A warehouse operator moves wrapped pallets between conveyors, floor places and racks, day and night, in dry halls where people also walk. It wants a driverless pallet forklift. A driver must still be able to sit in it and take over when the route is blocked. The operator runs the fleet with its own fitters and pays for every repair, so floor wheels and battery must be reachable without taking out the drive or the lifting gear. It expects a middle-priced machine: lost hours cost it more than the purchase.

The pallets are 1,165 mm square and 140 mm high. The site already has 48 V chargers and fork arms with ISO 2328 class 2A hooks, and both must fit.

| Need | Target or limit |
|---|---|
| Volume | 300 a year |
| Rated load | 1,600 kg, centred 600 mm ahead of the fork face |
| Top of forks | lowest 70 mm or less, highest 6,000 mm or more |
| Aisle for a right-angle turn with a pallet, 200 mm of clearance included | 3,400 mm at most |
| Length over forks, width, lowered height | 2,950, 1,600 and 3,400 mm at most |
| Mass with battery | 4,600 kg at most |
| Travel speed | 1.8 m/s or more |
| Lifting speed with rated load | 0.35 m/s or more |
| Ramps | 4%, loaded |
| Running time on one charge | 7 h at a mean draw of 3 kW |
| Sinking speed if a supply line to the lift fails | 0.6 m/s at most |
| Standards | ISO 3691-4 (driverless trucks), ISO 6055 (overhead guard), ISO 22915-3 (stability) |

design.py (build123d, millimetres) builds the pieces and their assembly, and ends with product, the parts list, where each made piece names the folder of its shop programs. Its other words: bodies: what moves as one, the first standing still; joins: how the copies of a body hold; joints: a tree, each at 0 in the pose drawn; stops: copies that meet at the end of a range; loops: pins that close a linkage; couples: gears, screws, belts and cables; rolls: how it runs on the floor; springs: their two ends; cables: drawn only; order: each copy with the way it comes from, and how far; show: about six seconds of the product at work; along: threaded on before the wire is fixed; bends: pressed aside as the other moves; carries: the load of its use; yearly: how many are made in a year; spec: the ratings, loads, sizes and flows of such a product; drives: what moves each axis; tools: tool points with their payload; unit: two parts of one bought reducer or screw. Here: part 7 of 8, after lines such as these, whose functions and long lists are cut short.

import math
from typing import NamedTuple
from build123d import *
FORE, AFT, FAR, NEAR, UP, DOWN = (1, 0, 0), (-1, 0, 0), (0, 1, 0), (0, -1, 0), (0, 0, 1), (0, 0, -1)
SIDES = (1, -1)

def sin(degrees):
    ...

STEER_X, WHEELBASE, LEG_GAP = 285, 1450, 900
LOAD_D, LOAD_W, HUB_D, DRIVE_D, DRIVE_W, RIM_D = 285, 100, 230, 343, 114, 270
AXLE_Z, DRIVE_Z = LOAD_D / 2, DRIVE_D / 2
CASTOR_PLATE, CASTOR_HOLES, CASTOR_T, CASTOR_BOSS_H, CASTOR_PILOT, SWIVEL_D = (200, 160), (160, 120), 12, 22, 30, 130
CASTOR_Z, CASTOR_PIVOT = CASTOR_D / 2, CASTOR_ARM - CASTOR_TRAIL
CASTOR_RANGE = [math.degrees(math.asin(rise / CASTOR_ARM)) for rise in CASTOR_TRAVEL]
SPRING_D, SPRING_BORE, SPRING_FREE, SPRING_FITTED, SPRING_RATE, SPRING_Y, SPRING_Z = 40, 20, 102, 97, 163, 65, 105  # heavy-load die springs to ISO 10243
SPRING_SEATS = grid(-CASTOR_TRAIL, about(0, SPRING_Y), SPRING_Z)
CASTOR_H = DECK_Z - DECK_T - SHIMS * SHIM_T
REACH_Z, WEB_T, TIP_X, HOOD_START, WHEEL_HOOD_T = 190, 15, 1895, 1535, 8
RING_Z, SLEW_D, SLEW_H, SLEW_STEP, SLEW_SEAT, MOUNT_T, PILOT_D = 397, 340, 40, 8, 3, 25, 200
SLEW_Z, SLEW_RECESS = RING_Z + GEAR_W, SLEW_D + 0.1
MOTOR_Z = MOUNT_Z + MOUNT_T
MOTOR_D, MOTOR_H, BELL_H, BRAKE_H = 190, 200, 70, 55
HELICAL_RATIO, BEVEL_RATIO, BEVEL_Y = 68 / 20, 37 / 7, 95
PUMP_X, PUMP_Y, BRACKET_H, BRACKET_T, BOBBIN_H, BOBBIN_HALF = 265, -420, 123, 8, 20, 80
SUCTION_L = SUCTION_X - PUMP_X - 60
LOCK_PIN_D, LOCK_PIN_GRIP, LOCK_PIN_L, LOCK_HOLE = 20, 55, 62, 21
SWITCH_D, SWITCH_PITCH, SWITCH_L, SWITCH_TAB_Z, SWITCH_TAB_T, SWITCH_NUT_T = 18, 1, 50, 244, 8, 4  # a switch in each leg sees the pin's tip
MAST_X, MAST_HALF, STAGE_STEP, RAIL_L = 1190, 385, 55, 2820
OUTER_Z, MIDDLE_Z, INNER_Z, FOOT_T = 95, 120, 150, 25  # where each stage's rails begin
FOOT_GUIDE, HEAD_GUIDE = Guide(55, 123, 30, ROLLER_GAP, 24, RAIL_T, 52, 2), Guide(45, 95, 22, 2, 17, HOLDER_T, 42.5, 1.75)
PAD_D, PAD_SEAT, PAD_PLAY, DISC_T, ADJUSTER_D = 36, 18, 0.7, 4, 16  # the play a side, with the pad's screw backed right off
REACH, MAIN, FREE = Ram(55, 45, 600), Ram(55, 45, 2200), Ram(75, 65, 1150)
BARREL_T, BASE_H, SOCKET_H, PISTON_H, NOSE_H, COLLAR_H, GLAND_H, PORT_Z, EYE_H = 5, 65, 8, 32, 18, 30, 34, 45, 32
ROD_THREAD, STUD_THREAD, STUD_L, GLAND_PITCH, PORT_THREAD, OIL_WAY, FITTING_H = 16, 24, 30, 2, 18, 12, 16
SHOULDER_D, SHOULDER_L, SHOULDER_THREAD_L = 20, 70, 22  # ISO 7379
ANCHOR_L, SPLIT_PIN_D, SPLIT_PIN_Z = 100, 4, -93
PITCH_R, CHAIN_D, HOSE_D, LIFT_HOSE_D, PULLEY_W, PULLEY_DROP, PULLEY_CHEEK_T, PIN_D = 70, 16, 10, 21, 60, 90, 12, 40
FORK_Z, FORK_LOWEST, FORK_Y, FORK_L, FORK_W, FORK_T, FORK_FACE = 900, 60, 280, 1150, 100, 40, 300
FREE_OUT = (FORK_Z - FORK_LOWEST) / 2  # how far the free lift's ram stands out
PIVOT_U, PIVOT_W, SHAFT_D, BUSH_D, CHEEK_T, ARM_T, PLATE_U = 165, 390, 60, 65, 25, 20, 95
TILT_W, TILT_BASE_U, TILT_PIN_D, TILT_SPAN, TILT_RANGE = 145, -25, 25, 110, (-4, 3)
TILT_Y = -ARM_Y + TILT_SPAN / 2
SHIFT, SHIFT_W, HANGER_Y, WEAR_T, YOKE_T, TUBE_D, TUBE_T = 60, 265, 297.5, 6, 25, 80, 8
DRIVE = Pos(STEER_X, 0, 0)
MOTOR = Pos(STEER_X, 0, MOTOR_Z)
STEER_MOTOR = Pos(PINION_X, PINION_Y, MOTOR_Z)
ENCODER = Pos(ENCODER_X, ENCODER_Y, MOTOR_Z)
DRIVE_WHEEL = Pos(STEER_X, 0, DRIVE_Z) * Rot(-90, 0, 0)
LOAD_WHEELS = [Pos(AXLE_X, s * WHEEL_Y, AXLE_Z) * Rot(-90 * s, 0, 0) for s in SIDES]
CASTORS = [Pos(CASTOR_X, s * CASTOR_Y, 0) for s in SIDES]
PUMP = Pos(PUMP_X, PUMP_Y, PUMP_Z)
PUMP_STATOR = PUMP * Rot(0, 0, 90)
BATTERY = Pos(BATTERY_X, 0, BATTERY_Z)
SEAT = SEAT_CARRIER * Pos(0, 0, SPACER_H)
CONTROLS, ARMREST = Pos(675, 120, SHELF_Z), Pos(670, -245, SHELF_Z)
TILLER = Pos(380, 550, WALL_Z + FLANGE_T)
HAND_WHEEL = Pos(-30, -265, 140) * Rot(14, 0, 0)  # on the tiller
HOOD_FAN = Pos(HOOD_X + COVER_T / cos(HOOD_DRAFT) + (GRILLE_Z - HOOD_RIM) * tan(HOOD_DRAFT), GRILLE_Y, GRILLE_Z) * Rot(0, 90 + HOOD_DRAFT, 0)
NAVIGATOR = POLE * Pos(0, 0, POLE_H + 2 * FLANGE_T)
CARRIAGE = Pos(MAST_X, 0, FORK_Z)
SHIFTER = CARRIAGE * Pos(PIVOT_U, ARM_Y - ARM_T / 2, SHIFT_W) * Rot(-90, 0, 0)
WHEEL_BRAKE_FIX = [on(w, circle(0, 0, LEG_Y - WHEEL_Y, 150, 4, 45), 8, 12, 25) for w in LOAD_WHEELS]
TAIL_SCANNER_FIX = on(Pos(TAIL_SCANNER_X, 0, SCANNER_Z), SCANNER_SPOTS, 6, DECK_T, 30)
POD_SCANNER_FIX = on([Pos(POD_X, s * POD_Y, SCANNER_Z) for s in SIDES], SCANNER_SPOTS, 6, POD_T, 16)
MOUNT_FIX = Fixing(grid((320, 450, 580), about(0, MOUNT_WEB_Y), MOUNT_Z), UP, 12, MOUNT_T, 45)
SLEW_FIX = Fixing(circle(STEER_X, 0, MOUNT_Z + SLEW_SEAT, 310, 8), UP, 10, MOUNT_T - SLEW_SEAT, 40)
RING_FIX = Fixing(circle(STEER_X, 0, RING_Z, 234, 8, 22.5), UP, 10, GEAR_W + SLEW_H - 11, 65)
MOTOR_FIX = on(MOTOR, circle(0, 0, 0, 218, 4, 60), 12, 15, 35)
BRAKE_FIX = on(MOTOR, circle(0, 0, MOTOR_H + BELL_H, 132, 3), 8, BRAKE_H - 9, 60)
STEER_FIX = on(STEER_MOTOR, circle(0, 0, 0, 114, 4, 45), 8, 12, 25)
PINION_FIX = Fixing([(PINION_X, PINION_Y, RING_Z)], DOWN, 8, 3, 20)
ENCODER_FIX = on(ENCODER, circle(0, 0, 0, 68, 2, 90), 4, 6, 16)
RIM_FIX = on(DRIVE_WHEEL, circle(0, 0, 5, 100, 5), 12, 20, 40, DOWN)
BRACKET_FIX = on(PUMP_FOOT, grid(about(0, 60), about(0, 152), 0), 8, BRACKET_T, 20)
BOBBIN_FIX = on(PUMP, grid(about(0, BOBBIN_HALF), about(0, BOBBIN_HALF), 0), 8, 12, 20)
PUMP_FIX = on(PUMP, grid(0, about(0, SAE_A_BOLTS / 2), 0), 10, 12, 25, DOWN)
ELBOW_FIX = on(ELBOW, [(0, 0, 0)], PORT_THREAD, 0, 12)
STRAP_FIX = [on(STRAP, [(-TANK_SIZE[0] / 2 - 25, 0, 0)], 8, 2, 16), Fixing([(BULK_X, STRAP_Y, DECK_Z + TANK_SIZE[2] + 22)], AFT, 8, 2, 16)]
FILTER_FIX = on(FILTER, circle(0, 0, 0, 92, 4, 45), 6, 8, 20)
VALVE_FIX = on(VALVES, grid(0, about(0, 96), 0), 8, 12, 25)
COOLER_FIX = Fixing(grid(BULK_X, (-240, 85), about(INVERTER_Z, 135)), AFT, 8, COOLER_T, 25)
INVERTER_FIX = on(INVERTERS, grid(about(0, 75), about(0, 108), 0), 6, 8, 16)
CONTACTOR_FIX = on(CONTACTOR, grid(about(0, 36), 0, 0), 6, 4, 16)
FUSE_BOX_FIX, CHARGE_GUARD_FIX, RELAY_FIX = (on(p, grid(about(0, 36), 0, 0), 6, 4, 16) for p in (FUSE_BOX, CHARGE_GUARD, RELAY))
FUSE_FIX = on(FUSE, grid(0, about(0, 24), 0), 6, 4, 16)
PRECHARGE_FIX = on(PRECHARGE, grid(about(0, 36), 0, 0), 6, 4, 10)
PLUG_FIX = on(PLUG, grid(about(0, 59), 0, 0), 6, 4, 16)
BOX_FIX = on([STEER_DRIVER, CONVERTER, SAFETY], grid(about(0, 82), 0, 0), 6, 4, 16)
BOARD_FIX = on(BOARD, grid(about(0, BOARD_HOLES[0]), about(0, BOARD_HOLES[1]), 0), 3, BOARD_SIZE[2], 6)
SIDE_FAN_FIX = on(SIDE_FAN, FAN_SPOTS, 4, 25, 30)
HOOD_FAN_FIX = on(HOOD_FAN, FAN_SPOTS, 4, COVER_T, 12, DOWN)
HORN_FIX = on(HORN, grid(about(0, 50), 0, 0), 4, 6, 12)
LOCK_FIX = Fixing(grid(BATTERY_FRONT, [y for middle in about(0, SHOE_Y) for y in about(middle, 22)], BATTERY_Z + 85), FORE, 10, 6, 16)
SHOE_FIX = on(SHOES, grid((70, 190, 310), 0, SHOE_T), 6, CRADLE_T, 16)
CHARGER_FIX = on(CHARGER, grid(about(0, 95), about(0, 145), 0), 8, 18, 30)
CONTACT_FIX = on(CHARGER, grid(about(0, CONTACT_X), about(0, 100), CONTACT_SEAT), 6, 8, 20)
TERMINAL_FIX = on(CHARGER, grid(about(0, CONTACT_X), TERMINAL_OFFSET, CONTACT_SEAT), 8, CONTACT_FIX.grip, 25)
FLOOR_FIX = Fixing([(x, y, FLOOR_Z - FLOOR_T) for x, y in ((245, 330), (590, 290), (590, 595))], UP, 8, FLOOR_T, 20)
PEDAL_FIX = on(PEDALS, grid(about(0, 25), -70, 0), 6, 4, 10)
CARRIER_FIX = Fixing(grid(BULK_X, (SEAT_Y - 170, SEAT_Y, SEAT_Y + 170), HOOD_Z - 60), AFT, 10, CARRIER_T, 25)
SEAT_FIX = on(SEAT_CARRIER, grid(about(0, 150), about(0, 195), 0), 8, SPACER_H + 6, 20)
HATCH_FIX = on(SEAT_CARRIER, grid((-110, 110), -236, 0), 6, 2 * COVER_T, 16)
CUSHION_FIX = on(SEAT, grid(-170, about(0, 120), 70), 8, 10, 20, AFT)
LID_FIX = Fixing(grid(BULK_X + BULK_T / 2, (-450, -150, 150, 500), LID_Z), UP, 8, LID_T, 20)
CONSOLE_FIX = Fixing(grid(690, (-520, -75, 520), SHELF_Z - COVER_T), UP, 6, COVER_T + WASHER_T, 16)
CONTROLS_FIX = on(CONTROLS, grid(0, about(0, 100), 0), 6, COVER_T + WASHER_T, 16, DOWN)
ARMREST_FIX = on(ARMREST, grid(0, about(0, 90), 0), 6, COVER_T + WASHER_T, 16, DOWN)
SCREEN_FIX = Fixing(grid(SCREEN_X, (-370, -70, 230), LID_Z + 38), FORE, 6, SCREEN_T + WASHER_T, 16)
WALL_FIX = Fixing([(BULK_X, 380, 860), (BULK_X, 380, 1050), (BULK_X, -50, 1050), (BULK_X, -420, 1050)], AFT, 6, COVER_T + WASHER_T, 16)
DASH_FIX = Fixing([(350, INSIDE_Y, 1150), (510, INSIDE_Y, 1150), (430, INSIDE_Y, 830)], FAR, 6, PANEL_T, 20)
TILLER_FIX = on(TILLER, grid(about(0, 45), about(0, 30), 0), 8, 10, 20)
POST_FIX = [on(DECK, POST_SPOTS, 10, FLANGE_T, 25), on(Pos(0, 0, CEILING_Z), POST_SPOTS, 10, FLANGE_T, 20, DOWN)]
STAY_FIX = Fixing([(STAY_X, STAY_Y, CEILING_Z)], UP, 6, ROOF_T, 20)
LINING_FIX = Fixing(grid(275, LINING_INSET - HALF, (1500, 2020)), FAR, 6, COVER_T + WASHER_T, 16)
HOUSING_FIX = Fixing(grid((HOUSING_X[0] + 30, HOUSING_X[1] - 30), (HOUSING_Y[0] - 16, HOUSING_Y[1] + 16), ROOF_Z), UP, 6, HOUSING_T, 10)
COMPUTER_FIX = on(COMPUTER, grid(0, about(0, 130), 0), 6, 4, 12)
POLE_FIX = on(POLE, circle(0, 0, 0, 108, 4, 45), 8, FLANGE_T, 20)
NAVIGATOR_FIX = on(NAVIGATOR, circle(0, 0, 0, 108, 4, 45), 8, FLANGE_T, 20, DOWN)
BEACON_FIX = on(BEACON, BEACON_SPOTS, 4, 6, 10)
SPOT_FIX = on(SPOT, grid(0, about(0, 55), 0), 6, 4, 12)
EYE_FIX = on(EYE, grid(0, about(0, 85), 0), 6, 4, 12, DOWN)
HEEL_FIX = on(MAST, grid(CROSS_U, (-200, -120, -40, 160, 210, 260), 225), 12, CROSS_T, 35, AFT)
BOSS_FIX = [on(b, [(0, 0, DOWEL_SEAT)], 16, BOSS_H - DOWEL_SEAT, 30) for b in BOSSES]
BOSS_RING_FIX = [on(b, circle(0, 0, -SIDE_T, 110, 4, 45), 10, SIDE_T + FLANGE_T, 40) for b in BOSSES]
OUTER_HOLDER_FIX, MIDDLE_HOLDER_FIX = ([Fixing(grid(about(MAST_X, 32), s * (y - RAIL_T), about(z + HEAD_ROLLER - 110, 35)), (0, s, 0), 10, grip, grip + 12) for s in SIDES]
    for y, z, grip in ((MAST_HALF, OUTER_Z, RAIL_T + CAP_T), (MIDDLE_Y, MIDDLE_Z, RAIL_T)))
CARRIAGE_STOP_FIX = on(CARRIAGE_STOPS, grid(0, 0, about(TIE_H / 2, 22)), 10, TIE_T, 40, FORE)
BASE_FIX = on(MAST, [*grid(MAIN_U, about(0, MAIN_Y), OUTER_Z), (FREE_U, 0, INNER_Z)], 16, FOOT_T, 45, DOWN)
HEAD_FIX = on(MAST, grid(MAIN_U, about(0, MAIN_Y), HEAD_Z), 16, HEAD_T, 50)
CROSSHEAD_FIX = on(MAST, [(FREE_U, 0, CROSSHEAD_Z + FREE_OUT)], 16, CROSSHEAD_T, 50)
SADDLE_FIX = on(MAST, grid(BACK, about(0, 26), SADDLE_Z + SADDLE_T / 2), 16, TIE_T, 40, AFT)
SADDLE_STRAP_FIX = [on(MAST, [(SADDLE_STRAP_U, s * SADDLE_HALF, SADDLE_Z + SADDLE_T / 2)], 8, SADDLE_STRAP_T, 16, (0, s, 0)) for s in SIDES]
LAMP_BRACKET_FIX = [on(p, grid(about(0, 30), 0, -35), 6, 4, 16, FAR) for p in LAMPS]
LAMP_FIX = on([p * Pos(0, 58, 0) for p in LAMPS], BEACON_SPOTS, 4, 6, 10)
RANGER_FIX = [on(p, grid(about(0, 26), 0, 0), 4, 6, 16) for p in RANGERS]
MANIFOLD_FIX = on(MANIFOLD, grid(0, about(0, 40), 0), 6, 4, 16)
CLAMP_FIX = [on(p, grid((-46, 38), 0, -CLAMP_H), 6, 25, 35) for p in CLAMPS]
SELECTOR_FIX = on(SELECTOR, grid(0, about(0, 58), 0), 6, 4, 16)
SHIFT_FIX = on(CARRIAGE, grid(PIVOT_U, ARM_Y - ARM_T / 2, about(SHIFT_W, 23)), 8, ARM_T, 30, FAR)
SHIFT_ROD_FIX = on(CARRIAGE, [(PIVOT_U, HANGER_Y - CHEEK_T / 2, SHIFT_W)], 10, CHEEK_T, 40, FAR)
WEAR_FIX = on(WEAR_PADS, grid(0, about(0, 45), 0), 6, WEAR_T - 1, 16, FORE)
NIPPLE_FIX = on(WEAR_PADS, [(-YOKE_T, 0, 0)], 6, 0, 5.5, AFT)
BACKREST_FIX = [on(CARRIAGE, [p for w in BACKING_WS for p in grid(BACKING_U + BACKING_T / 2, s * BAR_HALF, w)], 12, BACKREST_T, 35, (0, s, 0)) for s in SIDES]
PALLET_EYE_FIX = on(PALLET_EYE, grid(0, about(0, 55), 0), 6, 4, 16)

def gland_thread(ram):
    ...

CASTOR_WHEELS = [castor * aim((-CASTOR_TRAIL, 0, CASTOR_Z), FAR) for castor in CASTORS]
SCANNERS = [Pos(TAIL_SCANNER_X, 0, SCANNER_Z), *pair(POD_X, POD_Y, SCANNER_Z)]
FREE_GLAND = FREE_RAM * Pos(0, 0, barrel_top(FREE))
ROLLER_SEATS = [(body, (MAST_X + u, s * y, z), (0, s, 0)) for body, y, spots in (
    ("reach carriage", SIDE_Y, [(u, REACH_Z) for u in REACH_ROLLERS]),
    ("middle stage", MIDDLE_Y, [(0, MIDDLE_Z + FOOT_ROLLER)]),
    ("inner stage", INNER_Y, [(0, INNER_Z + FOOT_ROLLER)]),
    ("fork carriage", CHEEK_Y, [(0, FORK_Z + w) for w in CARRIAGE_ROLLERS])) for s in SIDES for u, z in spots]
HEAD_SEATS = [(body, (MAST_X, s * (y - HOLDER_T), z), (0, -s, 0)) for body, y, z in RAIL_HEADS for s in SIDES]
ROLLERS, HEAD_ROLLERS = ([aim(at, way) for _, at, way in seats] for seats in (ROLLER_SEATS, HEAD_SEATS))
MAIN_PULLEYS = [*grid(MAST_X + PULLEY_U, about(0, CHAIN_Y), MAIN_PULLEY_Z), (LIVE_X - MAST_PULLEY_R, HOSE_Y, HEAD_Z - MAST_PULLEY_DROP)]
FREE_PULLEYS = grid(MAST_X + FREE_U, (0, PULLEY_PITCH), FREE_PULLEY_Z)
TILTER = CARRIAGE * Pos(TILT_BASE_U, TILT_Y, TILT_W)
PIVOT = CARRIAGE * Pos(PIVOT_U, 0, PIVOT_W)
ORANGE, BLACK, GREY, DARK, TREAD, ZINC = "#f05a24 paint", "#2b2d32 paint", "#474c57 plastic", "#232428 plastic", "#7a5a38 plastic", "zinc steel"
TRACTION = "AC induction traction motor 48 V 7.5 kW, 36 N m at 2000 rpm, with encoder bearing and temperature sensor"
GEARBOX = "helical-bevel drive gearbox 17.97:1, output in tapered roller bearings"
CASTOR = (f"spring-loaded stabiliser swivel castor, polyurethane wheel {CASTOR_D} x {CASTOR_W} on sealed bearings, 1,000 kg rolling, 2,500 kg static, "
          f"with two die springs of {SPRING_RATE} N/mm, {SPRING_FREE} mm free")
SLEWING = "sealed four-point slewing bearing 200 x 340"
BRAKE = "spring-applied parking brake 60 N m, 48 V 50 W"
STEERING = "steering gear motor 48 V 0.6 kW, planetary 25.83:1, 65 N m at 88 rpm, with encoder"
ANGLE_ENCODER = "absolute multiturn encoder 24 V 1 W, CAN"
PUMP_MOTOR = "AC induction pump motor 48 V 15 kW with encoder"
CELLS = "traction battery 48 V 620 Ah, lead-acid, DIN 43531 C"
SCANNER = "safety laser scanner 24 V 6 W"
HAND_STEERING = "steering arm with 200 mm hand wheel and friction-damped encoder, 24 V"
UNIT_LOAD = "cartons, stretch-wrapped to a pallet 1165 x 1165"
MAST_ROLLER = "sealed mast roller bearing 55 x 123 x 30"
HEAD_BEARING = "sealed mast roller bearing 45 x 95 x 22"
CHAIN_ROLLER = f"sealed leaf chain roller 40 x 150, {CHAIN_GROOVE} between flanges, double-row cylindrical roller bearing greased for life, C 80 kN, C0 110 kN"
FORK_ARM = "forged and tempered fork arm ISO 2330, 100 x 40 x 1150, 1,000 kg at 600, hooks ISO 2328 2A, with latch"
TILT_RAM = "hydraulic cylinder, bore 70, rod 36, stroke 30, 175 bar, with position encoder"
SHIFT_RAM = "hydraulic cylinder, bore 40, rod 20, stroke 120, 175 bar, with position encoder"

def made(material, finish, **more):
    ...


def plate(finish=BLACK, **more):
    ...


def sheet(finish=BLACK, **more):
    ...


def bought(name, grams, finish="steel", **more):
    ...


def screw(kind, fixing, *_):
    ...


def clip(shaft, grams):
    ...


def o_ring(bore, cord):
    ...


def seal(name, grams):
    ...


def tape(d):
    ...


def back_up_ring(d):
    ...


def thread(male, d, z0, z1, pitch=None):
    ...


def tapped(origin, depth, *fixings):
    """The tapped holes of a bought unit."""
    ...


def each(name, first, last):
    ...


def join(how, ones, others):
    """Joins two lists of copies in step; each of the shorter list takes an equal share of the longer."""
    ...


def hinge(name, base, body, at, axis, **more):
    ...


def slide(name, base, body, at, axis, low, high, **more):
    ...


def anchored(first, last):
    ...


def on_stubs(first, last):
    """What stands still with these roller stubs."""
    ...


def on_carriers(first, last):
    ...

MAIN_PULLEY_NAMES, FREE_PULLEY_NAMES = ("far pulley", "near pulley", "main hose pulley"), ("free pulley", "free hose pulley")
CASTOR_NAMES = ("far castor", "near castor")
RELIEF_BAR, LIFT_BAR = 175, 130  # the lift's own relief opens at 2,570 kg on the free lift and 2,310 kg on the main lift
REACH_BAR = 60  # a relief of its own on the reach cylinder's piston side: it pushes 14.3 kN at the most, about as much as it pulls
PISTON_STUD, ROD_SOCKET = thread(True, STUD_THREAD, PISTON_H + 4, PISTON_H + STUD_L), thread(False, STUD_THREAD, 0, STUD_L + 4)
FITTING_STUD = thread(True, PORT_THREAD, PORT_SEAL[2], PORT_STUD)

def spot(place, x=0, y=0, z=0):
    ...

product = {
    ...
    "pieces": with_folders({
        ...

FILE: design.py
        "Pillar lining": made("ABS", GREY),
        "Lining screw": screw("ISO7380", LINING_FIX),
        "Roof band": plate(ORANGE),
        "Roof bow": plate(ORANGE),
        "Roof plate": plate(),
        "Roof beam": plate(),
        "Roof rib": plate(),
        "Post": plate(),
        "Post flange": plate(),
        "Post foot screw": screw("ISO4762", POST_FIX[0]),
        "Post head screw": screw("ISO4762", POST_FIX[1]),
        "Slim post": sheet(),
        "Slim post stud": {"bought": "ISO4026 M6x20"},
        "Slim post screw": screw("ISO7380", STAY_FIX),
        "Roof housing": sheet(),
        "Housing end": sheet(),
        "Housing screw": screw("ISO7380", HOUSING_FIX),
        "Scanner pole": sheet(),
        "Pole flange": sheet(),
        "Pole screw": screw("ISO4762", POLE_FIX),
        "Grommet": bought("push-in rubber grommet 19 x 25", 5, "black rubber", material="rubber"),
        "Edge trim": bought("rubber grommet strip for 20 mm plate, 540 long", 50, "black rubber", material="rubber"),
        "Lead trim": bought("rubber grommet strip for 20 mm plate, 390 long", 36, "black rubber", material="rubber"),
        "Large grommet": bought("push-in rubber grommet 34 x 40", 9, "black rubber", material="rubber"),
        # cab
        "Motor hood": made("ABS", GREY),
        "Service lid": made("ABS", GREY),
        "Thumb screw": bought("star knob 28 with stud M6 x 16", 12, DARK, threads=[thread(True, HATCH_FIX.d, 0, -HATCH_FIX.length)]),
        "Console": made("ABS", GREY),
        "Console standoff": bought("hexagon standoff M6 x 90, male-female", 55, ZINC, threads=[thread(False, 6, 0, -12), thread(True, 6, -90, -98)]),
        "Console screw": screw("ISO7380", CONSOLE_FIX),
        "Dash": made("HDPE", GREY),
        "Rivet nut": bought("flush blind rivet nut M6 for plastics", 5, ZINC, threads=[thread(False, 6, 0, 15)]),
        "Dash screw": screw("ISO7380", DASH_FIX),
        "Wall lining": made("ABS", GREY),
        "Kick lining": made("ABS", GREY),
        "Wall screw": screw("ISO7380", WALL_FIX),
        "Battery lid": sheet(),
        "Lid screw": screw("ISO4762", LID_FIX),
        "Screen": made("PC", "clear"),
        "Screen screw": screw("ISO7380", SCREEN_FIX),
        "Floor plate": sheet(),
        "Floor mat": made("rubber NBR", "black rubber"),
        "Floor screw": screw("ISO7380", FLOOR_FIX),
        "Step riser": sheet(),
        "Step tread": sheet(),
        "Step mat": made("rubber NBR", "black rubber"),
        "Seat carrier": sheet(),
        "Carrier screw": screw("ISO4762", CARRIER_FIX),
        "Seat spacer": bought("steel spacer 8.4 x 18 x 5", 8, ZINC),
        "Seat suspension": bought("mechanical seat suspension with bellows", 9000, DARK, threads=tapped(SEAT, 14, CUSHION_FIX)),
        "Suspension screw": screw("ISO4762", SEAT_FIX),
        "Seat": bought("driver's seat with headrest", 12000, "#2f2f33 plastic"),
        "Seat screw": screw("ISO4762", CUSHION_FIX),
        "Tiller bracket": sheet(),
        "Tiller": bought(HAND_STEERING, 3200, DARK),
        "Hand wheel": bought(HAND_STEERING, 450, DARK),
        "Tiller screw": screw("ISO4762", TILLER_FIX),
        "Controls": bought("control pod with display, keypad and four levers, 24 V 8 W, CAN", 1800, DARK, threads=tapped(CONTROLS, 12, CONTROLS_FIX)),
        "Armrest": bought("padded armrest", 600, DARK, threads=tapped(ARMREST, 12, ARMREST_FIX)),
        "Controls screw": screw("ISO7380", CONTROLS_FIX, ARMREST_FIX),
        "Cover washer": bought("large washer ISO 7094, 6.6 x 22 x 2", 5, ZINC),
        "Pedal": bought("electric pedal with Hall sensor, 24 V", 600, DARK),
        "Pedal screw": screw("ISO7380", PEDAL_FIX),
        "Stop button": bought("emergency stop button, 22 mm, two break contacts 24 V 3 A", 80, "#d01818 plastic", threads=[thread(True, 22, 0, -40, 1)]),
        "Button nut": bought("ring nut M22 x 1", 5, DARK, threads=[thread(False, 22, 0, -6, 1)]),
        # wheels
        "Wheel hub": made("ductile iron", "blackened steel"),
        "Load tyre": bought("press-on polyurethane tyre on a steel band, 285 x 100", 4200, TREAD),
        "Wheel bearing inner ring": bought("ball bearing 6210-2RS", 200),
        "Wheel bearing outer ring": bought("ball bearing 6210-2RS", 260),
        "Axle circlip": clip(50, 10),
        "Wheel brake": bought("electromagnetic wheel brake 24 V 40 W, 150 N m", 3600),
        "Wheel brake screw": screw("ISO4762", *WHEEL_BRAKE_FIX),
        "Drive rim": made("ductile iron", "blackened steel"),
        "Drive tyre": bought("press-on polyurethane tyre on a steel band, 343 x 114", 7500, TREAD),
        "Wheel bolt": screw("ISO4017", RIM_FIX),
        "Castor plate": bought(CASTOR, 4200, BLACK),
        "Castor fork": bought(CASTOR, 5600, BLACK),
        "Castor arm": bought(CASTOR, 2400, BLACK),
        "Castor wheel": bought(CASTOR, 4500, TREAD),
        "Castor spring": bought(CASTOR, 400, "red paint", material="spring steel"),
        "Castor shim": sheet(ZINC),
        # drive unit
        "Gearbox": bought(GEARBOX, 27000, BLACK, threads=tapped(DRIVE, 22, RING_FIX)),
        "Input pinion": bought(GEARBOX, 500),
        "Bevel shaft": bought(GEARBOX, 2500),
        "Output shaft": bought(GEARBOX, 5000, threads=tapped(DRIVE_WHEEL, 22, RIM_FIX)),
        "Gear ring": made("alloy steel 42CrMo4", "steel"),
        "Slewing inner ring": bought(SLEWING, 7500),
        "Slewing outer ring": bought(SLEWING, 10000, threads=tapped(DRIVE * Pos(0, 0, SLEW_Z), 22, SLEW_FIX)),
        "Ring screw": screw("ISO4762", RING_FIX),
        "Slewing screw": screw("ISO4762", SLEW_FIX),
        "Motor mount": plate(),
        "Mount bolt": screw("ISO4762", MOUNT_FIX),
        "Traction motor": bought(TRACTION, 30000, BLACK),
        "Traction end bell": bought(TRACTION, 3000, "aluminium", threads=tapped(MOTOR * Pos(0, 0, MOTOR_H), 18, BRAKE_FIX)),
        "Traction rotor": bought(TRACTION, 15000),
        "Motor bolt": screw("ISO4762", MOTOR_FIX),
        "Parking brake": bought(BRAKE, 5500),
        "Brake disc": bought(BRAKE, 500),
        "Brake screw": screw("ISO4762", BRAKE_FIX),
        "Steering motor": bought(STEERING, 9500, "aluminium"),
        "Steering shaft": bought(STEERING, 800, threads=[thread(False, 8, RING_Z - MOTOR_Z, RING_Z - MOTOR_Z + 20)]),
        "Steering screw": screw("ISO4762", STEER_FIX),
        "Steering pinion": made("alloy steel 42CrMo4", "steel"),
        "Key": bought("parallel key DIN 6885 B 8 x 7 x 22", 10),
        "Pinion washer": bought("shaft end washer 8.4 x 36 x 3", 22, ZINC),
        "Pinion screw": screw("ISO4762", PINION_FIX),
        "Steering encoder": bought(ANGLE_ENCODER, 300, "aluminium"),
        "Encoder shaft": bought(ANGLE_ENCODER, 70),
        "Encoder pinion": made("acetal (POM)", "white plastic"),
        "Pinion set screw": {"bought": "ISO4026 M4x8"},
        "Encoder screw": screw("ISO4762", ENCODER_FIX),
        # hydraulic supply
        "Pump bracket": sheet(),
        "Bracket screw": screw("ISO4762", BRACKET_FIX),
        "Rubber mount": bought("isolating mount 30 x 20, M8 male-female", 45, DARK, threads=[thread(True, 8, 0, -10), thread(False, 8, BOBBIN_H, BOBBIN_H - 11)]),
        "Pump motor": bought(PUMP_MOTOR, 52000, BLACK, threads=tapped(PUMP_STATOR, 20, PUMP_FIX)),
        "Pump end bell": bought(PUMP_MOTOR, 3000, "aluminium"),
        "Pump motor screw": screw("ISO4762", BOBBIN_FIX),
        "Gear pump": bought("gear pump 19 mL/rev, 210 bar, SAE A", 4200, "aluminium", threads=tapped(PUMP, ELBOW_FIX.length + 2, ELBOW_FIX)),
        "Pump elbow": bought("adjustable swivel elbow M18 x 1.5, 315 bar", 280, ZINC, threads=[thread(True, PORT_THREAD, -ELBOW_FIX.length, 0)]),
        "Pump screw": screw("ISO4762", PUMP_FIX),
        "Oil tank": made("HDPE", "#d8d5c8 plastic"),
        "Tank stop": sheet(),
        "Tank strap": sheet(ZINC),
        "Strap screw": screw("ISO4762", *STRAP_FIX),
        "Return filter": bought("tank-top return filter, 10 micron, 80 L/min, with gasket and down pipe", 1400, "aluminium"),
        "Filter screw": screw("ISO4762", FILTER_FIX),
        "Filler cap": bought("filler cap with breather filter and dipstick", 100, "#d01818 plastic"),
        "Suction fitting": bought("spin-weld tank spigot, bore 32, with suction strainer", 110, DARK, material="HDPE"),
        "Suction hose": bought(f"oil suction hose SAE 100R4, DN 38, {SUCTION_L} long", 220, "black rubber", material="rubber NBR"),
        "Hose clip": bought("spring band hose clip DIN 3021, 50 x 12", 30, ZINC, material="spring steel"),
        "Valve block": bought(f"proportional valve block with load-holding valves, hand lowering valve, pressure sensors, {RELIEF_BAR} bar relief, {LIFT_BAR} bar "
                              f"lift relief and {REACH_BAR} bar reach-out relief, coils 24 V 1 A", 14000),
        "Valve screw": screw("ISO4762", VALVE_FIX),
        # battery and electrics
        "Battery tray": bought(CELLS, 110000, "#a9abab paint", threads=tapped(BATTERY, 12, CHARGER_FIX, LOCK_FIX)),
        "Battery cells": bought(CELLS, 830000, DARK),
        "Battery cradle": plate(),
        "Cradle shoe": made("acetal (POM)", "black plastic"),
        "Shoe screw": screw("ISO10642", SHOE_FIX),
        "Pin block": plate(),
        "Cradle pin": bought(f"ball lock pin {LOCK_PIN_D} x {LOCK_PIN_GRIP}, hardened stainless steel", 260),
        "Switch tab": sheet(threads=[thread(False, SWITCH_D, 0, -SWITCH_TAB_T, SWITCH_PITCH)]),
        "Lock switch": bought("inductive safety switch M18 x 1, range 8 mm, 24 V 1 W, with M12 plug", 60, threads=[thread(True, SWITCH_D, 0, -SWITCH_L, SWITCH_PITCH)]),
        "Switch nut": bought("thin lock nut M18 x 1", 8, ZINC, threads=[thread(False, SWITCH_D, 0, -SWITCH_NUT_T, SWITCH_PITCH)]),
        "Tow ear": plate(),
        "Battery lock": sheet(),
        "Lock screw": screw("ISO4762", LOCK_FIX),
        "Charge frame": sheet("#c9cccf paint"),
        "Contact base": made("phenolic laminate", "#3b302c plastic"),
        "Contact bar": made("copper", "copper"),
        "Charge frame screw": screw("ISO4762", CHARGER_FIX),
        "Contact screw": screw("ISO7380", CONTACT_FIX),
        "Terminal screw": screw("ISO10642", TERMINAL_FIX),
        "Terminal lug": bought("copper terminal lug M8 for flat cable 4 x 25", 12, "copper", material="copper"),
        "Terminal nut": {"bought": "ISO4032 M8"},
        "Cooling plate": made("aluminium 6061-T6", "aluminium"),
        "Cooling plate screw": screw("ISO4762", COOLER_FIX),
        "Inverter": bought("motor controller 48 V 450 A with a 355 A fuse on its B+ terminal, key input, analogue inputs, brake output and safe torque off, CAN", 3800, DARK),
        "Inverter screw": screw("ISO4762", INVERTER_FIX),
        "Contactor": bought("main contactor 48 V 600 A with mirror contact, coil 24 V", 1200, DARK),
        "Fuse": bought("fuse 500 A 80 V in its holder", 250, DARK),
        "Battery plug": bought("battery connector DIN 640 A, socket and plug with handle", 1450, DARK),
        "Fuse box": bought("fuse box 80 V with fuses of 50 A and 15 A", 120, DARK),
        "Valve relay": bought("safety relay with two force-guided contacts 24 V 8 A, coil 24 V", 150, "#e8c21a plastic"),
        "Charge guard": bought("potted ideal diode module 48 V 200 A with a fuse of 250 A and a touch-proof plug", 600, DARK),
        "Precharge relay": bought("key and precharge relay 48 V 10 A, fused, with a PTC resistor of 22 ohm, coil 24 V", 180, DARK),
        "Precharge screw": screw("ISO7380", PRECHARGE_FIX),
        "Switchgear screw": screw("ISO4762", CONTACTOR_FIX, FUSE_FIX, FUSE_BOX_FIX, PLUG_FIX, CHARGE_GUARD_FIX, RELAY_FIX),
        "Steering controller": bought("steering controller 48 V 45 A with key input and safe torque off, CAN", 900, "aluminium"),
        "Converter": bought("DC/DC converter 48 V to 24 V, 20 A, fused", 1300, "aluminium"),
        "Safety controller": bought("two-channel safety controller 24 V 10 W", 700, "#e8c21a plastic"),
        "Box screw": screw("ISO4762", BOX_FIX),
        "Valve board": made("FR4", "green plastic"),
        "Board standoff": bought("hexagon standoff M3 x 10, male-female", 2, "brass", threads=[thread(False, 3, 0, -6), thread(True, 3, -10, -16)]),
        "Board screw": screw("ISO4762", BOARD_FIX),
        "Hood fan": bought("fan 120 mm 24 V 5 W with wire guard and threaded corners", 220, DARK, threads=tapped(HOOD_FAN, 25, HOOD_FAN_FIX)),
        "Hood fan screw": screw("ISO7380", HOOD_FAN_FIX),
        "Side fan": bought("fan 120 mm 24 V 5 W with wire guard", 220, DARK),
        "Side fan screw": screw("ISO4762", SIDE_FAN_FIX),
        "Horn": bought("horn 24 V 12 W", 250, DARK),
        "Horn screw": screw("ISO4762", HORN_FIX),
        "Navigation computer": bought("vehicle navigation computer 24 V 40 W", 2800, "aluminium"),
        "Computer screw": screw("ISO7380", COMPUTER_FIX),
        # sensors and lamps
        "Safety scanner": bought(SCANNER, 900, DARK, threads=tapped(SCANNERS[0], 13, TAIL_SCANNER_FIX)),
        "Scanner window": bought(SCANNER, 150, "black plastic"),
        "Tail scanner screw": screw("ISO4762", TAIL_SCANNER_FIX),
        "Pod scanner screw": screw("ISO7380", POD_SCANNER_FIX),
        "Navigation scanner": bought("navigation laser scanner, 360 degrees, 24 V 20 W", 2400, "#3a3d44 paint", threads=tapped(NAVIGATOR, 14, NAVIGATOR_FIX)),
        "Navigation screw": screw("ISO4762", NAVIGATOR_FIX),
        "Beacon": bought("amber LED beacon 24 V 4 W", 200, "#d9822b plastic"),
        "Beacon screw": screw("ISO4762", BEACON_FIX, LAMP_FIX),
        "Lamp bracket": sheet(),
        "Lamp bracket screw": screw("ISO4762", *LAMP_BRACKET_FIX),
        "Spot lamp": bought("blue spot LED lamp 24 V 8 W", 450, DARK),
        "Spot lamp screw": screw("ISO7380", SPOT_FIX),
        "Obstacle camera": bought("3D obstacle camera on its hanger, 24 V 12 W", 1900, DARK),
        "Obstacle camera screw": screw("ISO7380", EYE_FIX),
        "Aerial": bought("WLAN puck antenna, M16", 90, DARK, threads=[thread(True, 16, 0, -14)]),
        "Aerial nut": {"bought": "ISO4035 M16"},
        "Position encoder": bought("laser distance encoder 24 V 2 W, CAN", 90, "#2456a8 plastic"),
        "Position encoder screw": screw("ISO4762", *RANGER_FIX),
        "Pallet camera": bought("3D pallet camera 24 V 6 W", 300, DARK),
        "Pallet camera screw": screw("ISO4762", PALLET_EYE_FIX),
        # cylinders
        "Cylinder base": plate(),
        "Main barrel": plate(),
        "Reach barrel": plate(),
        "Gland collar": plate(threads=[thread(False, gland_thread(MAIN), 0, COLLAR_H, GLAND_PITCH)]),
        "Gland": made("ductile iron", "blackened steel", threads=[thread(True, gland_thread(MAIN), 3, COLLAR_H - 5, GLAND_PITCH)]),
        "Bore seal": o_ring(MAIN.bore - 4, 2.5),
        "Back-up ring": back_up_ring(MAIN.bore),
        "Rod seal": seal("polyurethane U-cup rod seal 45 x 53 x 5.7, 400 bar", 4),
        "Wiper": seal("polyurethane wiper 45 x 53 x 5/8", 4),
        "Rod tape": tape(MAIN.rod),
        "Piston seal": seal("double-acting piston seal 55 x 44 x 4.2, polyurethane on NBR, 400 bar", 4),
        "Piston tape": tape(MAIN.bore),
        "Piston": made("steel C45", "steel", threads=[PISTON_STUD]),
        "Main rod": made("steel C45", "chrome", threads=[ROD_SOCKET]),
        "Reach rod": made("steel C45", "chrome", threads=[ROD_SOCKET]),
        "Rod eye": bought("spherical rod eye, bore 20, stud M16", 350, threads=[{"male": True, "d": ROD_THREAD, "pitch": 2, "from": [EYE_H, 0, 0],
            "to": [EYE_H + 20, 0, 0]}]),
        "Shoulder screw": bought(f"shoulder screw ISO 7379 {SHOULDER_D} x {SHOULDER_L}, M16", 270, threads=[thread(True, 16, -SHOULDER_L, -SHOULDER_L - SHOULDER_THREAD_L)]),
        "Free base": plate(),
        "Free barrel": plate(),
        "Free collar": plate(threads=[thread(False, gland_thread(FREE), 0, COLLAR_H, GLAND_PITCH)]),
        "Free gland": made("ductile iron", "blackened steel", threads=[thread(True, gland_thread(FREE), 3, COLLAR_H - 5, GLAND_PITCH)]),
        "Free bore seal": o_ring(FREE.bore - 4, 2.5),
        "Free back-up ring": back_up_ring(FREE.bore),
        "Free rod seal": seal("polyurethane U-cup rod seal 65 x 73 x 5.7, 400 bar", 5),
        "Free wiper": seal("polyurethane wiper 65 x 73 x 5/8", 6),
        "Free rod tape": tape(FREE.rod),
        "Free piston seal": seal("double-acting piston seal 75 x 64 x 4.2, polyurethane on NBR, 400 bar", 6),
        "Free piston tape": tape(FREE.bore),
        "Free piston": made("steel C45", "steel", threads=[PISTON_STUD]),
        "Free rod": made("steel C45", "chrome", threads=[ROD_SOCKET]),
        "Port fitting": bought("straight stud coupling DIN 2353, M18 x 1.5 parallel", 50, ZINC, threads=[FITTING_STUD]),
        "Weld nipple": bought("weld coupling DIN 2353", 20, BLACK, material="mild steel S235"),
        "Rupture valve": bought("line-rupture valve M18 x 1.5, 350 bar, shuts at 18 L/min", 110, ZINC, threads=[FITTING_STUD]),
        "Free rupture valve": bought("line-rupture valve M18 x 1.5 with banjo, 350 bar, shuts at 34 L/min", 330, ZINC, threads=[FITTING_STUD]),
        "Port seal": bought("bonded seal M18, 18.7 x 26 x 1.5, steel ring with an NBR lip, 400 bar", 3, ZINC),
        "Lift manifold": bought("four-way manifold block, 210 bar", 900),
        "Manifold screw": screw("ISO4762", MANIFOLD_FIX),
        "Base bolt": screw("ISO4017", BASE_FIX),
        "Rod bolt": screw("ISO4017", HEAD_FIX, CROSSHEAD_FIX),
        # rollers and pulleys
        "Roller stub": plate(),
        "Slide pad": made("acetal (POM)", "white plastic"),
        "Pad disc": sheet(ZINC),
        "Pad screw": {"bought": f"ISO4026 M{ADJUSTER_D}x16"},
        "Roller race": bought(MAST_ROLLER, 550),
        "Roller": bought(MAST_ROLLER, 1350),
        "Roller circlip": clip(FOOT_GUIDE.bore, 11),
        "Head carrier": plate(ZINC),

        "Outer carrier screw": screw("ISO10642", *OUTER_HOLDER_FIX),
        "Middle carrier screw": screw("ISO10642", *MIDDLE_HOLDER_FIX),
        "Head stub": plate(ZINC),
        "Head race": bought(HEAD_BEARING, 270),
        "Head roller": bought(HEAD_BEARING, 600),
        "Head circlip": clip(HEAD_GUIDE.bore, 8),
        "Chain pulley": bought(CHAIN_ROLLER, 4200, "blackened steel"),
        "Pulley race": bought(CHAIN_ROLLER, 1400),
        "Hose pulley": made("acetal (POM)", "black plastic"),
        "Mast hose pulley": made("acetal (POM)", "black plastic"),
        "Hose clamp": bought("five-way hose clamp with steel sleeves", 70, DARK),
        "Hose clamp screw": screw("ISO4762", *CLAMP_FIX),
        "Clamp bar": sheet(),
        "Hose gate": plate(),
        "Pulley cheek": plate(),
        "Hose cheek": plate(),
        "Pulley pin": made("steel C45", "blackened steel"),
        "Hose pin": made("steel C45", "blackened steel"),
        "Crosshead pin": made("steel C45", "blackened steel"),
        "Pin circlip": clip(PIN_D, 6),
        "Pin screw": {"bought": "ISO10642 M6x16"},
        "Chain anchor": bought("leaf chain anchor bolt M16 with pin", 280, "blackened steel", threads=[thread(True, 16, -2, -ANCHOR_L)]),
        "Anchor jam nut": {"bought": "ISO4035 M16"},
        "Anchor nut": {"bought": "ISO4032 M16"},  # class 8 is proved to 138 kN, seven times the free lift chain's pull
        "Split pin": bought("split pin ISO 1234 4 x 25", 3, ZINC, set=True),
        # reach carriage and mast
        "Reach side": plate(),
        "Near reach side": plate(),
        "Reach beam": plate(),
        "Mast boss": plate(),
        "Mast dowel": bought("hardened pull dowel ISO 8735 25 x 50", 160, threads=[thread(False, 16, 0, -24)]),
        "Boss screw": screw("ISO4762", *BOSS_RING_FIX),
        "Mast bolt": screw("ISO4017", *BOSS_FIX),
        "Heel bolt": screw("ISO4017", HEEL_FIX),
        "Outer rail": plate(),
        "Outer foot": plate(),
        "Heel plate": plate(),
        "Low tie": sheet(),
        "Anchor tie": plate(),
        "Tie band": plate(),
        "Cylinder guard": sheet(),
        "Rod guard": sheet(),
        "Head plate": plate(),
        "Near head plate": plate(),
        "Head beam": plate(),
        "Stage rail": plate(),
        "Track strip": made("wear steel 450 HB", BLACK),
        "Middle foot": plate(),
        "Middle head": plate(),
        "Head gusset": plate(),
        "Middle tie": plate(),
        "Inner foot": plate(),
        "Foot rib": plate(),
        "Inner low tie": plate(),
        "Saddle tie": plate(),
        "Inner tie": plate(),
        "Anchor bar": plate(),
        "Carriage stop": plate(),
        "Carriage stop screw": screw("ISO10642", CARRIAGE_STOP_FIX),
        "Saddle": plate(),
        "Saddle screw": screw("ISO4017", SADDLE_FIX),
        "Saddle strap": sheet(ZINC),
        "Saddle strap screw": screw("ISO4762", *SADDLE_STRAP_FIX),
        "Crosshead": plate(),
        # fork carriage
        "Carriage cheek": plate(),
        "Carriage plate": plate(),
        "Chain lug": plate(),
        "Tilt lug": plate(),
        "Tilt bridge": plate(),
        "Selector valve": bought("selector valve for tilt and sideshift, 210 bar, coil 24 V 1 A", 1500),
        "Selector screw": screw("ISO4762", SELECTOR_FIX),
        "Shaft bush": bought("self-lubricating wrapped bush 60 x 65 x 25, bronze with a PTFE layer", 100, "bronze"),
        "Tilt shaft": made("alloy steel 42CrMo4", "chrome"),
        "Yoke arm": plate(),
        "Shaft set screw": {"bought": "ISO4026 M10x20"},
        "Yoke lug": plate(),
        "Yoke bar": plate(),
        "Yoke tube": plate(),
        "Wear pad": made("phosphor bronze", "bronze"),
        "Wear pad screw": screw("ISO10642", WEAR_FIX),
        "Grease nipple": bought("grease nipple DIN 71412 A, M6", 3, ZINC, threads=[thread(True, NIPPLE_FIX.d, 0, -NIPPLE_FIX.length)]),
        "Tilt cylinder": bought(TILT_RAM, 4800, BLACK),
        "Tilt rod": bought(TILT_RAM, 2200, "chrome"),
        "Tilt pin": made("case-hardening steel 16MnCr5", "steel"),
        "Shift cylinder": bought(SHIFT_RAM, 2200, BLACK, threads=tapped(SHIFTER, 14, SHIFT_FIX)),
        "Shift rod": bought(SHIFT_RAM, 750, "chrome", threads=tapped(SHIFTER, 20, SHIFT_ROD_FIX)),
        "Shift cylinder screw": screw("ISO4762", SHIFT_FIX),
        "Shift rod screw": screw("ISO4762", SHIFT_ROD_FIX),
        "Hanger": plate(),
        "Fork frame": plate(),
        "Backing bar": plate(),
        "Backrest hoop": sheet(),
        "Backrest bar": sheet(),
        "Backrest slat": sheet(),
        "Backrest screw": screw("ISO4762", *BACKREST_FIX),
        "Fork": bought(FORK_ARM, 47000, BLACK),
        "Fork latch": bought(FORK_ARM, 40, ZINC),
        # the load only rests on the forks; it is listed with their body
        "Pallet": bought(UNIT_LOAD, 35000, "#2a5cae paint", material="pine", prop=True),
        "Wrapped load": bought(UNIT_LOAD, 300000, "#efe9ea plastic", prop=True),
    }),
    "bodies": {
        "frame": ["Skirt-1"],
        "reach carriage": ["Clevis-2", *each("Beacon", 2, 3), *each("Beacon screw", 3, 6), *each("Lamp bracket", 1, 2), *each("Lamp bracket screw", 1, 4),
            "Position encoder-2", *each("Position encoder screw", 3, 4), *each("Cylinder base", 1, 2), *each("Main barrel", 1, 2), *each("Gland collar", 1, 2),
            *each("Gland", 1, 2), *each("Bore seal", 1, 2), *each("Back-up ring", 1, 2), *each("Rod seal", 1, 2), *each("Wiper", 1, 2), *each("Rod tape", 1, 4),
            "Piston-3", "Piston seal-3",
            "Piston tape-3", "Reach rod-1", "Rod eye-2", "Shoulder screw-2", *each("Rupture valve", 1, 2), *each("Port seal", 1, 2), "Lift manifold-1", *each("Manifold screw", 1, 2),
            *each("Base bolt", 1, 2), *on_stubs(1, 4), *on_carriers(1, 2), *each("Outer carrier screw", 1, 8), *each("Hose clamp", 2, 4),
            *each("Hose clamp screw", 3, 8), *anchored(1, 2), "Reach side-1", "Near reach side-1", *each("Tow ear", 1, 2), "Reach beam-1", *each("Mast boss", 1, 2),
            *each("Mast dowel", 1, 2),
            *each("Boss screw", 1, 8), *each("Mast bolt", 1, 2), *each("Heel bolt", 1, 6), *each("Outer rail", 1, 2), "Outer foot-1", "Heel plate-1", "Low tie-1",
            "Anchor tie-1", "Tie band-1", *each("Cylinder guard", 1, 2), *each("Rod guard", 1, 2), "Head plate-1", "Near head plate-1", "Head beam-1"],
        "hand wheel": ["Hand wheel-1"],
        "far wheel": ["Wheel hub-1", "Load tyre-1", *each("Wheel bearing outer ring", 1, 2)],
        "near wheel": ["Wheel hub-2", "Load tyre-2", *each("Wheel bearing outer ring", 3, 4)],
        "drive wheel": ["Drive rim-1", "Drive tyre-1", *each("Wheel bolt", 1, 5), "Output shaft-1"],
        **{body: pieces for k, name in enumerate(CASTOR_NAMES, 1) for body, pieces in (
            (name, [f"Castor fork-{k}", *each("Castor spring", 2 * k - 1, 2 * k)]), (f"{name} arm", [f"Castor arm-{k}"]), (f"{name} wheel", [f"Castor wheel-{k}"]))},
        "drive head": ["Gearbox-1", "Gear ring-1", "Slewing inner ring-1", *each("Ring screw", 1, 8)],
        "traction rotor": ["Input pinion-1", "Traction rotor-1", "Brake disc-1"],
        "bevel shaft": ["Bevel shaft-1"],
        "steering pinion": ["Steering shaft-1", "Steering pinion-1", "Key-1", "Pinion washer-1", "Pinion screw-1"],
        "encoder pinion": ["Encoder shaft-1", "Encoder pinion-1", "Pinion set screw-1"],
        "inner stage": ["Position encoder-3", *each("Position encoder screw", 5, 6), "Free base-1", "Free barrel-1", "Free collar-1", "Free gland-1", "Free bore seal-1",
            "Free back-up ring-1", "Free rod seal-1", "Free wiper-1", *each("Free rod tape", 1, 2), "Free rupture valve-1", "Base bolt-3", *on_stubs(7, 8), *each("Hose clamp", 5, 6),
            *each("Hose clamp screw", 9, 12), "Hose gate-1", *anchored(3, 5), *each("Stage rail", 3, 4), *each("Track strip", 5, 8), "Inner foot-1", "Foot rib-1",
            "Inner low tie-1", "Saddle tie-1", "Inner tie-1", *each("Carriage stop", 1, 2), *each("Carriage stop screw", 1, 4), *each("Anchor bar", 1, 2), "Saddle-1",
            *each("Saddle screw", 1, 2), "Saddle strap-1", *each("Saddle strap screw", 1, 2), "Port seal-4"],
        "fork frame": ["Pallet camera-1", *each("Pallet camera screw", 1, 2), *each("Shaft bush", 3, 4), "Shift rod-1", "Shift rod screw-1", *each("Hanger", 1, 2),
            "Fork frame-1", *each("Backing bar", 1, 2), "Backrest hoop-1", "Backrest bar-1", *each("Backrest slat", 1, 11), *each("Backrest screw", 1, 4),
            *each("Fork", 1, 2), *each("Fork latch", 1, 2), "Pallet-1", "Wrapped load-1"],
        "middle stage": [*each("Piston", 1, 2), *each("Piston seal", 1, 2), *each("Piston tape", 1, 2), *each("Main rod", 1, 2), *each("Rod bolt", 1, 2), *on_stubs(5, 6),
            *on_carriers(3, 4), *each("Middle carrier screw", 1, 8), *each("Pulley cheek", 1, 4), *each("Hose cheek", 1, 2), *each("Pulley race", 1, 2),
            *each("Pulley pin", 1, 2), "Hose pin-1", *each("Pin circlip", 1, 3), *each("Pin screw", 1, 3), *each("Stage rail", 1, 2), *each("Track strip", 1, 4),
            "Middle foot-1", "Middle head-1", *each("Head gusset", 1, 2), "Middle tie-1"],
        "free ram": ["Free piston-1", "Free piston seal-1", "Free piston tape-1", "Free rod-1", "Rod bolt-3", *each("Pulley cheek", 5, 7), "Pulley race-3",
            "Crosshead pin-1", "Pin circlip-4", "Pin screw-4", "Crosshead-1"],
        "fork carriage": [*on_stubs(9, 14), *anchored(6, 6), *each("Carriage cheek", 1, 2), "Carriage plate-1", "Chain lug-1", *each("Tilt lug", 1, 2), "Tilt bridge-1",
            "Selector valve-1", *each("Selector screw", 1, 2), *each("Shaft bush", 1, 2), "Tilt pin-1", "Pin screw-5"],
        "far pulley": ["Chain pulley-1"],
        "near pulley": ["Chain pulley-2"],
        "free pulley": ["Chain pulley-3"],
        "main hose pulley": ["Mast hose pulley-1"],
        "free hose pulley": ["Hose pulley-1"],
        "yoke": ["Tilt shaft-1", *each("Yoke arm", 1, 2), *each("Shaft set screw", 1, 2), "Yoke lug-1", "Yoke bar-1", "Yoke tube-1", *each("Wear pad", 1, 2),
            *each("Wear pad screw", 1, 4), *each("Grease nipple", 1, 2), "Tilt pin-2", "Pin screw-6", "Shift cylinder-1", *each("Shift cylinder screw", 1, 2)],
        "tilt barrel": ["Tilt cylinder-1"],
        "tilt rod": ["Tilt rod-1"],
        **{f"roller {k}": [f"Roller-{k}"] for k in range(1, len(ROLLERS) + 1)},
        **{f"head roller {k}": [f"Head roller-{k}"] for k in range(1, len(HEAD_ROLLERS) + 1)},
    },
    # Screws in metal go in with medium thread lock, those beside ABS and PC with a nylon patch; the screws' names leave this out
    "joins": [
        *join("weld", ["Belly plate-1", "Deck-1", "Bulkhead-1", "Side panel-1", "Far panel-1"], ["Skirt-1"]),
        *join("weld", ["Belly plate-1", "Deck-1", "Battery bed-1", *each("Reach rail", 1, 2), *each("Leg web", 1, 2), *each("Leg shell", 1, 2), *each("Mount web", 1, 2),
            "Side panel-1", "Far panel-1", "Battery panel-1"], ["Bulkhead-1"]),
        *join("weld", [*each("Mount web", 1, 2), *each("Floor pillar", 1, 3), *each("Cover post", 1, 2), "Tank stop-1"], ["Deck-1"]),
        *join("weld", each("Clevis", 1, 2), ["Belly plate-1", "Reach beam-1"]),
        *join("weld", ["Counterweight-1", "Near counterweight-1"], ["Belly plate-1"]),
        *[j for name in ("Reach rail", "Leg shell", "Wheel hood", "Load axle", "Brake conduit", "Switch tab") for j in join("weld", each(name, 1, 2), each("Leg web", 1, 2))],
        *[j for name in ("Wheel hood", "Switch tab") for j in join("weld", each("Scanner conduit", 1, 2), each(name, 1, 2))],
        *join("weld", each("Leg shell", 1, 2), each("Reach rail", 1, 2)),
        *join("weld", each("Hood cheek", 1, 2), each("Wheel hood", 1, 2)),
        *join("weld", [*each("Leg shell", 1, 2), "Side panel-1", "Battery panel-1"], ["Battery bed-1"]),
        *[j for name in ("Pod plate", "Pod sole", "Pod wall") for j in join("weld", each(name, 1, 2), each("Pod back", 1, 2))],
        *[j for name in ("Pod plate", "Pod sole") for j in join("weld", each(name, 1, 2), each("Pod wall", 1, 2))],
        *join("weld", ["Panel flange-1", "Tiller bracket-1"], ["Side panel-1", "Far panel-1"]),
        *join("weld", each("Panel lug", 1, 3), ["Rear panel-1"]),
        *join("weld", ["Peg lug-1", *each("Cradle stop", 1, 2), *each("Tow ear", 1, 2)], ["Side panel-1", *each("Leg shell", 1, 2), "Reach side-1", "Near reach side-1"]),
        *join("weld", [*each("Battery lock", 1, 2), *each("Pin block", 1, 2)], ["Battery cradle-1"]),
        *join("rests", each("Cradle pin", 1, 2), each("Pin block", 1, 2)),
        *join("weld", ["Pillar flange-1", "Window frame-1", "Rear rib-1", "Front rib-1", *each("Lining boss", 1, 2), "Roof band-1"], ["Guard pillar-1"]),
        *join("press", ["Cover plug-1"], ["Rear cover-1"]),
        *join("press", each("Conduit bush", 1, 4), 2 * each("Scanner conduit", 1, 2)),
        *join("weld", ["Guard pillar-1", "Roof band-1", "Roof bow-1", "Roof beam-1", *each("Roof rib", 1, 4), "Rear rib-1", "Front rib-1"], ["Roof plate-1"]),
        *join("weld", [*each("Post flange", 1, 2), *each("Housing end", 1, 2), *each("Pole flange", 1, 2)], ["Post-1", "Roof housing-1", "Scanner pole-1"]),
        *join("weld", ["Floor plate-1", "Step tread-1"], ["Step riser-1"]),
        *join("glue", ["Floor mat-1", "Step mat-1", "Kick lining-1"], ["Floor plate-1", "Step tread-1", "Far panel-1"]),  # elastic adhesive, drawn without its thickness
        *join("press", [*each("Load tyre", 1, 2), "Drive tyre-1"], [*each("Wheel hub", 1, 2), "Drive rim-1"]),
        *join("press", each("Wheel bearing outer ring", 1, 4), each("Wheel hub", 1, 2)),
        *join("crimp", each("Rivet nut", 1, 3), ["Dash-1"]),  # set blind
        *join("crimp", each("Rivet nut", 4, 7), ["Oil tank-1"]),
        *join("press", each("Grommet", 1, 7), ["Post-1", "Scanner pole-1", "Floor plate-1", "Battery lid-1", "Roof plate-1", *each("Wheel hood", 1, 2)]),
        *join("press", ["Edge trim-1", "Lead trim-1", *each("Large grommet", 1, 6)], [*4 * ["Bulkhead-1"], "Deck-1", "Roof plate-1", *2 * ["Battery tray-1"]]),
        *join("snap", ["Filler cap-1"], ["Oil tank-1"]),
        *join("weld", ["Suction fitting-1"], ["Oil tank-1"]),
        *join("press", ["Suction hose-1"], ["Suction fitting-1", "Gear pump-1"]),
        *join("clamp", each("Hose clip", 1, 2), ["Suction hose-1"]),
        *join("weld", [*each("Cylinder base", 1, 3), "Free base-1"], [*each("Main barrel", 1, 2), "Reach barrel-1", "Free barrel-1"]),
        *join("weld", ["Weld nipple-1"], ["Reach barrel-1"]),
        *join("weld", [*each("Gland collar", 1, 3), "Free collar-1"], [*each("Main barrel", 1, 2), "Reach barrel-1", "Free barrel-1"]),
        *join("weld", each("Roller stub", 1, 4), ["Reach side-1", "Near reach side-1"]),
        *join("weld", each("Roller stub", 5, 8), each("Stage rail", 1, 4)),
        *join("weld", each("Roller stub", 9, 14), each("Carriage cheek", 1, 2)),
        *join("weld", each("Head stub", 1, 4), each("Head carrier", 1, 4)),
        *join("weld", each("Track strip", 1, 8), each("Stage rail", 1, 4)),
        *join("press", each("Slide pad", 1, 18), [*each("Roller stub", 1, 14), *each("Head stub", 1, 4)]),
        *join("weld", ["Reach side-1", "Near reach side-1"], ["Reach beam-1"]),
        *[j for tie in ["Outer foot-1", "Low tie-1", "Anchor tie-1", "Tie band-1"] for j in join("weld", each("Outer rail", 1, 2), [tie])],
        *join("weld", ["Heel plate-1", "Tie band-1", "Head plate-1", "Near head plate-1"], ["Outer foot-1", "Anchor tie-1", *each("Outer rail", 1, 2)]),
        *join("weld", ["Head plate-1", "Near head plate-1"], ["Head beam-1"]),
        *join("weld", ["Clamp bar-1"], ["Battery bed-1"]),
        *join("weld", ["Hose gate-1", *each("Anchor bar", 1, 2)], ["Inner low tie-1"]),
        *join("weld", [*each("Cylinder guard", 1, 2), *each("Rod guard", 1, 2)], 2 * each("Outer rail", 1, 2)),
        *[j for tie in ["Middle foot-1", "Middle head-1"] for j in join("weld", each("Stage rail", 1, 2), [tie])],
        *[j for tie in ["Middle tie-1", "Middle head-1"] for j in join("weld", each("Head gusset", 1, 2), [tie])],
        *join("weld", each("Head gusset", 1, 2), each("Stage rail", 1, 2)),
        *join("weld", [*each("Pulley cheek", 1, 4), *each("Hose cheek", 1, 2)], ["Middle head-1"]),
        *join("weld", each("Pulley cheek", 5, 7), ["Crosshead-1"]),
        *[j for tie in ["Inner foot-1", "Foot rib-1", "Inner low tie-1", "Saddle tie-1", "Inner tie-1"] for j in join("weld", each("Stage rail", 3, 4), [tie])],
        *join("weld", ["Foot rib-1"], ["Inner foot-1"]),
        *join("weld", [*each("Carriage cheek", 1, 2), "Chain lug-1", *each("Tilt lug", 1, 2)], ["Carriage plate-1"]),
        *join("weld", [*each("Tilt lug", 1, 2), "Carriage plate-1"], ["Tilt bridge-1"]),
        *join("weld", ["Tilt lug-2"], ["Carriage cheek-2"]),
        *join("weld", [*each("Yoke arm", 1, 2), "Yoke lug-1"], ["Yoke bar-1"]),
        *join("weld", each("Yoke arm", 1, 2), ["Yoke tube-1"]),
        *join("press", each("Shaft bush", 1, 4), [*each("Carriage cheek", 1, 2), *each("Hanger", 1, 2)]),
        *[j for bar in each("Backing bar", 1, 2) for j in join("weld", [*each("Hanger", 1, 2), "Fork frame-1"], [bar])],
        *join("weld", [*each("Backrest slat", 1, 11), "Backrest bar-1"], ["Backrest hoop-1"]),
        *join("weld", each("Backrest slat", 1, 11), ["Backrest bar-1"]),
    ],
    "joints": [
        hinge("steering", "frame", "drive head", (STEER_X, 0, SLEW_Z + SLEW_H / 2), UP),
        hinge("traction", "drive head", "drive wheel", (STEER_X, BEVEL_Y, DRIVE_Z), FAR),
        hinge("bevel shaft", "drive head", "bevel shaft", (STEER_X, BEVEL_Y, DRIVE_D - 30), UP),
        hinge("traction rotor", "frame", "traction rotor", MOTOR.position, UP),
        hinge("steering pinion", "frame", "steering pinion", STEER_MOTOR.position, UP),
        hinge("encoder pinion", "frame", "encoder pinion", ENCODER.position, UP),
        *[hinge(name, "frame", name, (place * Pos(0, 0, LOAD_W / 2)).position, FAR) for name, place in zip(("far wheel", "near wheel"), LOAD_WHEELS)],
        # The floor holds each castor's arm up against its springs; it follows a dip as far as its lower stop.
        *[joint for name, castor, wheel in zip(CASTOR_NAMES, CASTORS, CASTOR_WHEELS) for joint in (
            hinge(f"{name} swivel", "frame", name, spot(castor, z=CASTOR_H - 2 * CASTOR_T), UP),
            hinge(f"{name} arm", name, f"{name} arm", spot(castor, CASTOR_PIVOT, 0, CASTOR_Z), FAR, range=CASTOR_RANGE),
            hinge(f"{name} wheel", f"{name} arm", f"{name} wheel", wheel.position, FAR))],
        hinge("hand wheel", "frame", "hand wheel", (TILLER * HAND_WHEEL).position, HAND_WHEEL.z_axis.direction, holds_by=["Tiller-1", "Hand wheel-1"]),
        slide("reach", "frame", "reach carriage", (MAST_X, 0, REACH_Z), FORE, 0, REACH.stroke),
        slide("main lift", "reach carriage", "middle stage", (MAST_X, 0, MIDDLE_Z), UP, 0, MAIN.stroke),
        slide("inner lift", "middle stage", "inner stage", (MAST_X, 0, INNER_Z), UP, 0, MAIN.stroke),
        slide("free lift", "inner stage", "fork carriage", CARRIAGE.position, UP, -2 * FREE_OUT, 2 * (FREE.stroke - FREE_OUT)),
        # This pallet is wider than the gap between the legs, so the mast reaches out before it goes down; lifting needs no reach
        slide("free ram", "inner stage", "free ram", FREE_GLAND.position, UP, -FREE_OUT, FREE.stroke - FREE_OUT, after={"reach": REACH.stroke}),
        hinge("tilt", "fork carriage", "yoke", PIVOT.position, FAR, range=list(TILT_RANGE)),
        hinge("tilt barrel", "fork carriage", "tilt barrel", TILTER.position, FAR, range=[-1, 1]),
        slide("tilt rod", "tilt barrel", "tilt rod", TILTER.position, FORE, *[(TILT_W - PIVOT_W) * sin(a) for a in reversed(TILT_RANGE)]),
        slide("sideshift", "yoke", "fork frame", PIVOT.position, FAR, -SHIFT, SHIFT),
        *[hinge(name, "middle stage", name, at, FAR) for name, at in zip(MAIN_PULLEY_NAMES, MAIN_PULLEYS)],
        *[hinge(name, "free ram", name, at, FAR) for name, at in zip(FREE_PULLEY_NAMES, FREE_PULLEYS)],
        *[hinge(f"roller {k}", body, f"roller {k}", Vector(at) + Vector(way) * 18, FAR) for k, (body, at, way) in enumerate(ROLLER_SEATS, 1)],
        *[hinge(f"head roller {k}", body, f"head roller {k}", Vector(at) + Vector(way) * 12, FAR) for k, (body, at, way) in enumerate(HEAD_SEATS, 1)],
    ],
    # The controller slows each ram before its ends by the position encoders, and stops lowering when the lift's pressure shows a slack chain.
    # The same pressure weighs the load in the free lift, and the main lift is refused to one over the rating.
    "stops": [
        {"joint": "reach", "at": 0, "between": ["Piston-3", "Cylinder base-3"]},
        {"joint": "reach", "at": REACH.stroke, "between": ["Piston-3", "Gland-3"]},
        {"joint": "main lift", "at": 0, "between": ["Piston-1", "Cylinder base-1"]},
        {"joint": "main lift", "at": MAIN.stroke, "between": ["Piston-1", "Gland-1"]},
        {"joint": "free ram", "at": -FREE_OUT, "between": ["Free piston-1", "Free base-1"]},
        {"joint": "free ram", "at": FREE.stroke - FREE_OUT, "between": ["Free piston-1", "Free gland-1"]},
        *[{"joint": "sideshift", "at": s * SHIFT, "between": ["Shift rod-1", "Shift cylinder-1"]} for s in SIDES],
        *[{"joint": f"{name} arm", "at": angle, "between": [f"Castor arm-{k}", f"Castor fork-{k}"]} for k, name in enumerate(CASTOR_NAMES, 1) for angle in CASTOR_RANGE],
    ],
    "springs": [{"copy": f"Castor spring-{2 * k + n}", "from": [name, list(spot(castor, x, y, z + SPRING_FITTED))], "to": [f"{name} arm", list(spot(castor, x, y, z))]}
                for k, (name, castor) in enumerate(zip(CASTOR_NAMES, CASTORS)) for n, (x, y, z) in enumerate(SPRING_SEATS, 1)],
    "bends": [["Front buffer-1", "Roller-2"], ["Front buffer-2", "Roller-4"], ["Rear buffer-1", "Roller-1"], ["Rear buffer-2", "Roller-3"]],
    "loops": [{"between": ["tilt rod", "yoke"], "at": [MAST_X + PIVOT_U, TILT_Y, FORK_Z + TILT_W], "axis": list(FAR)}],
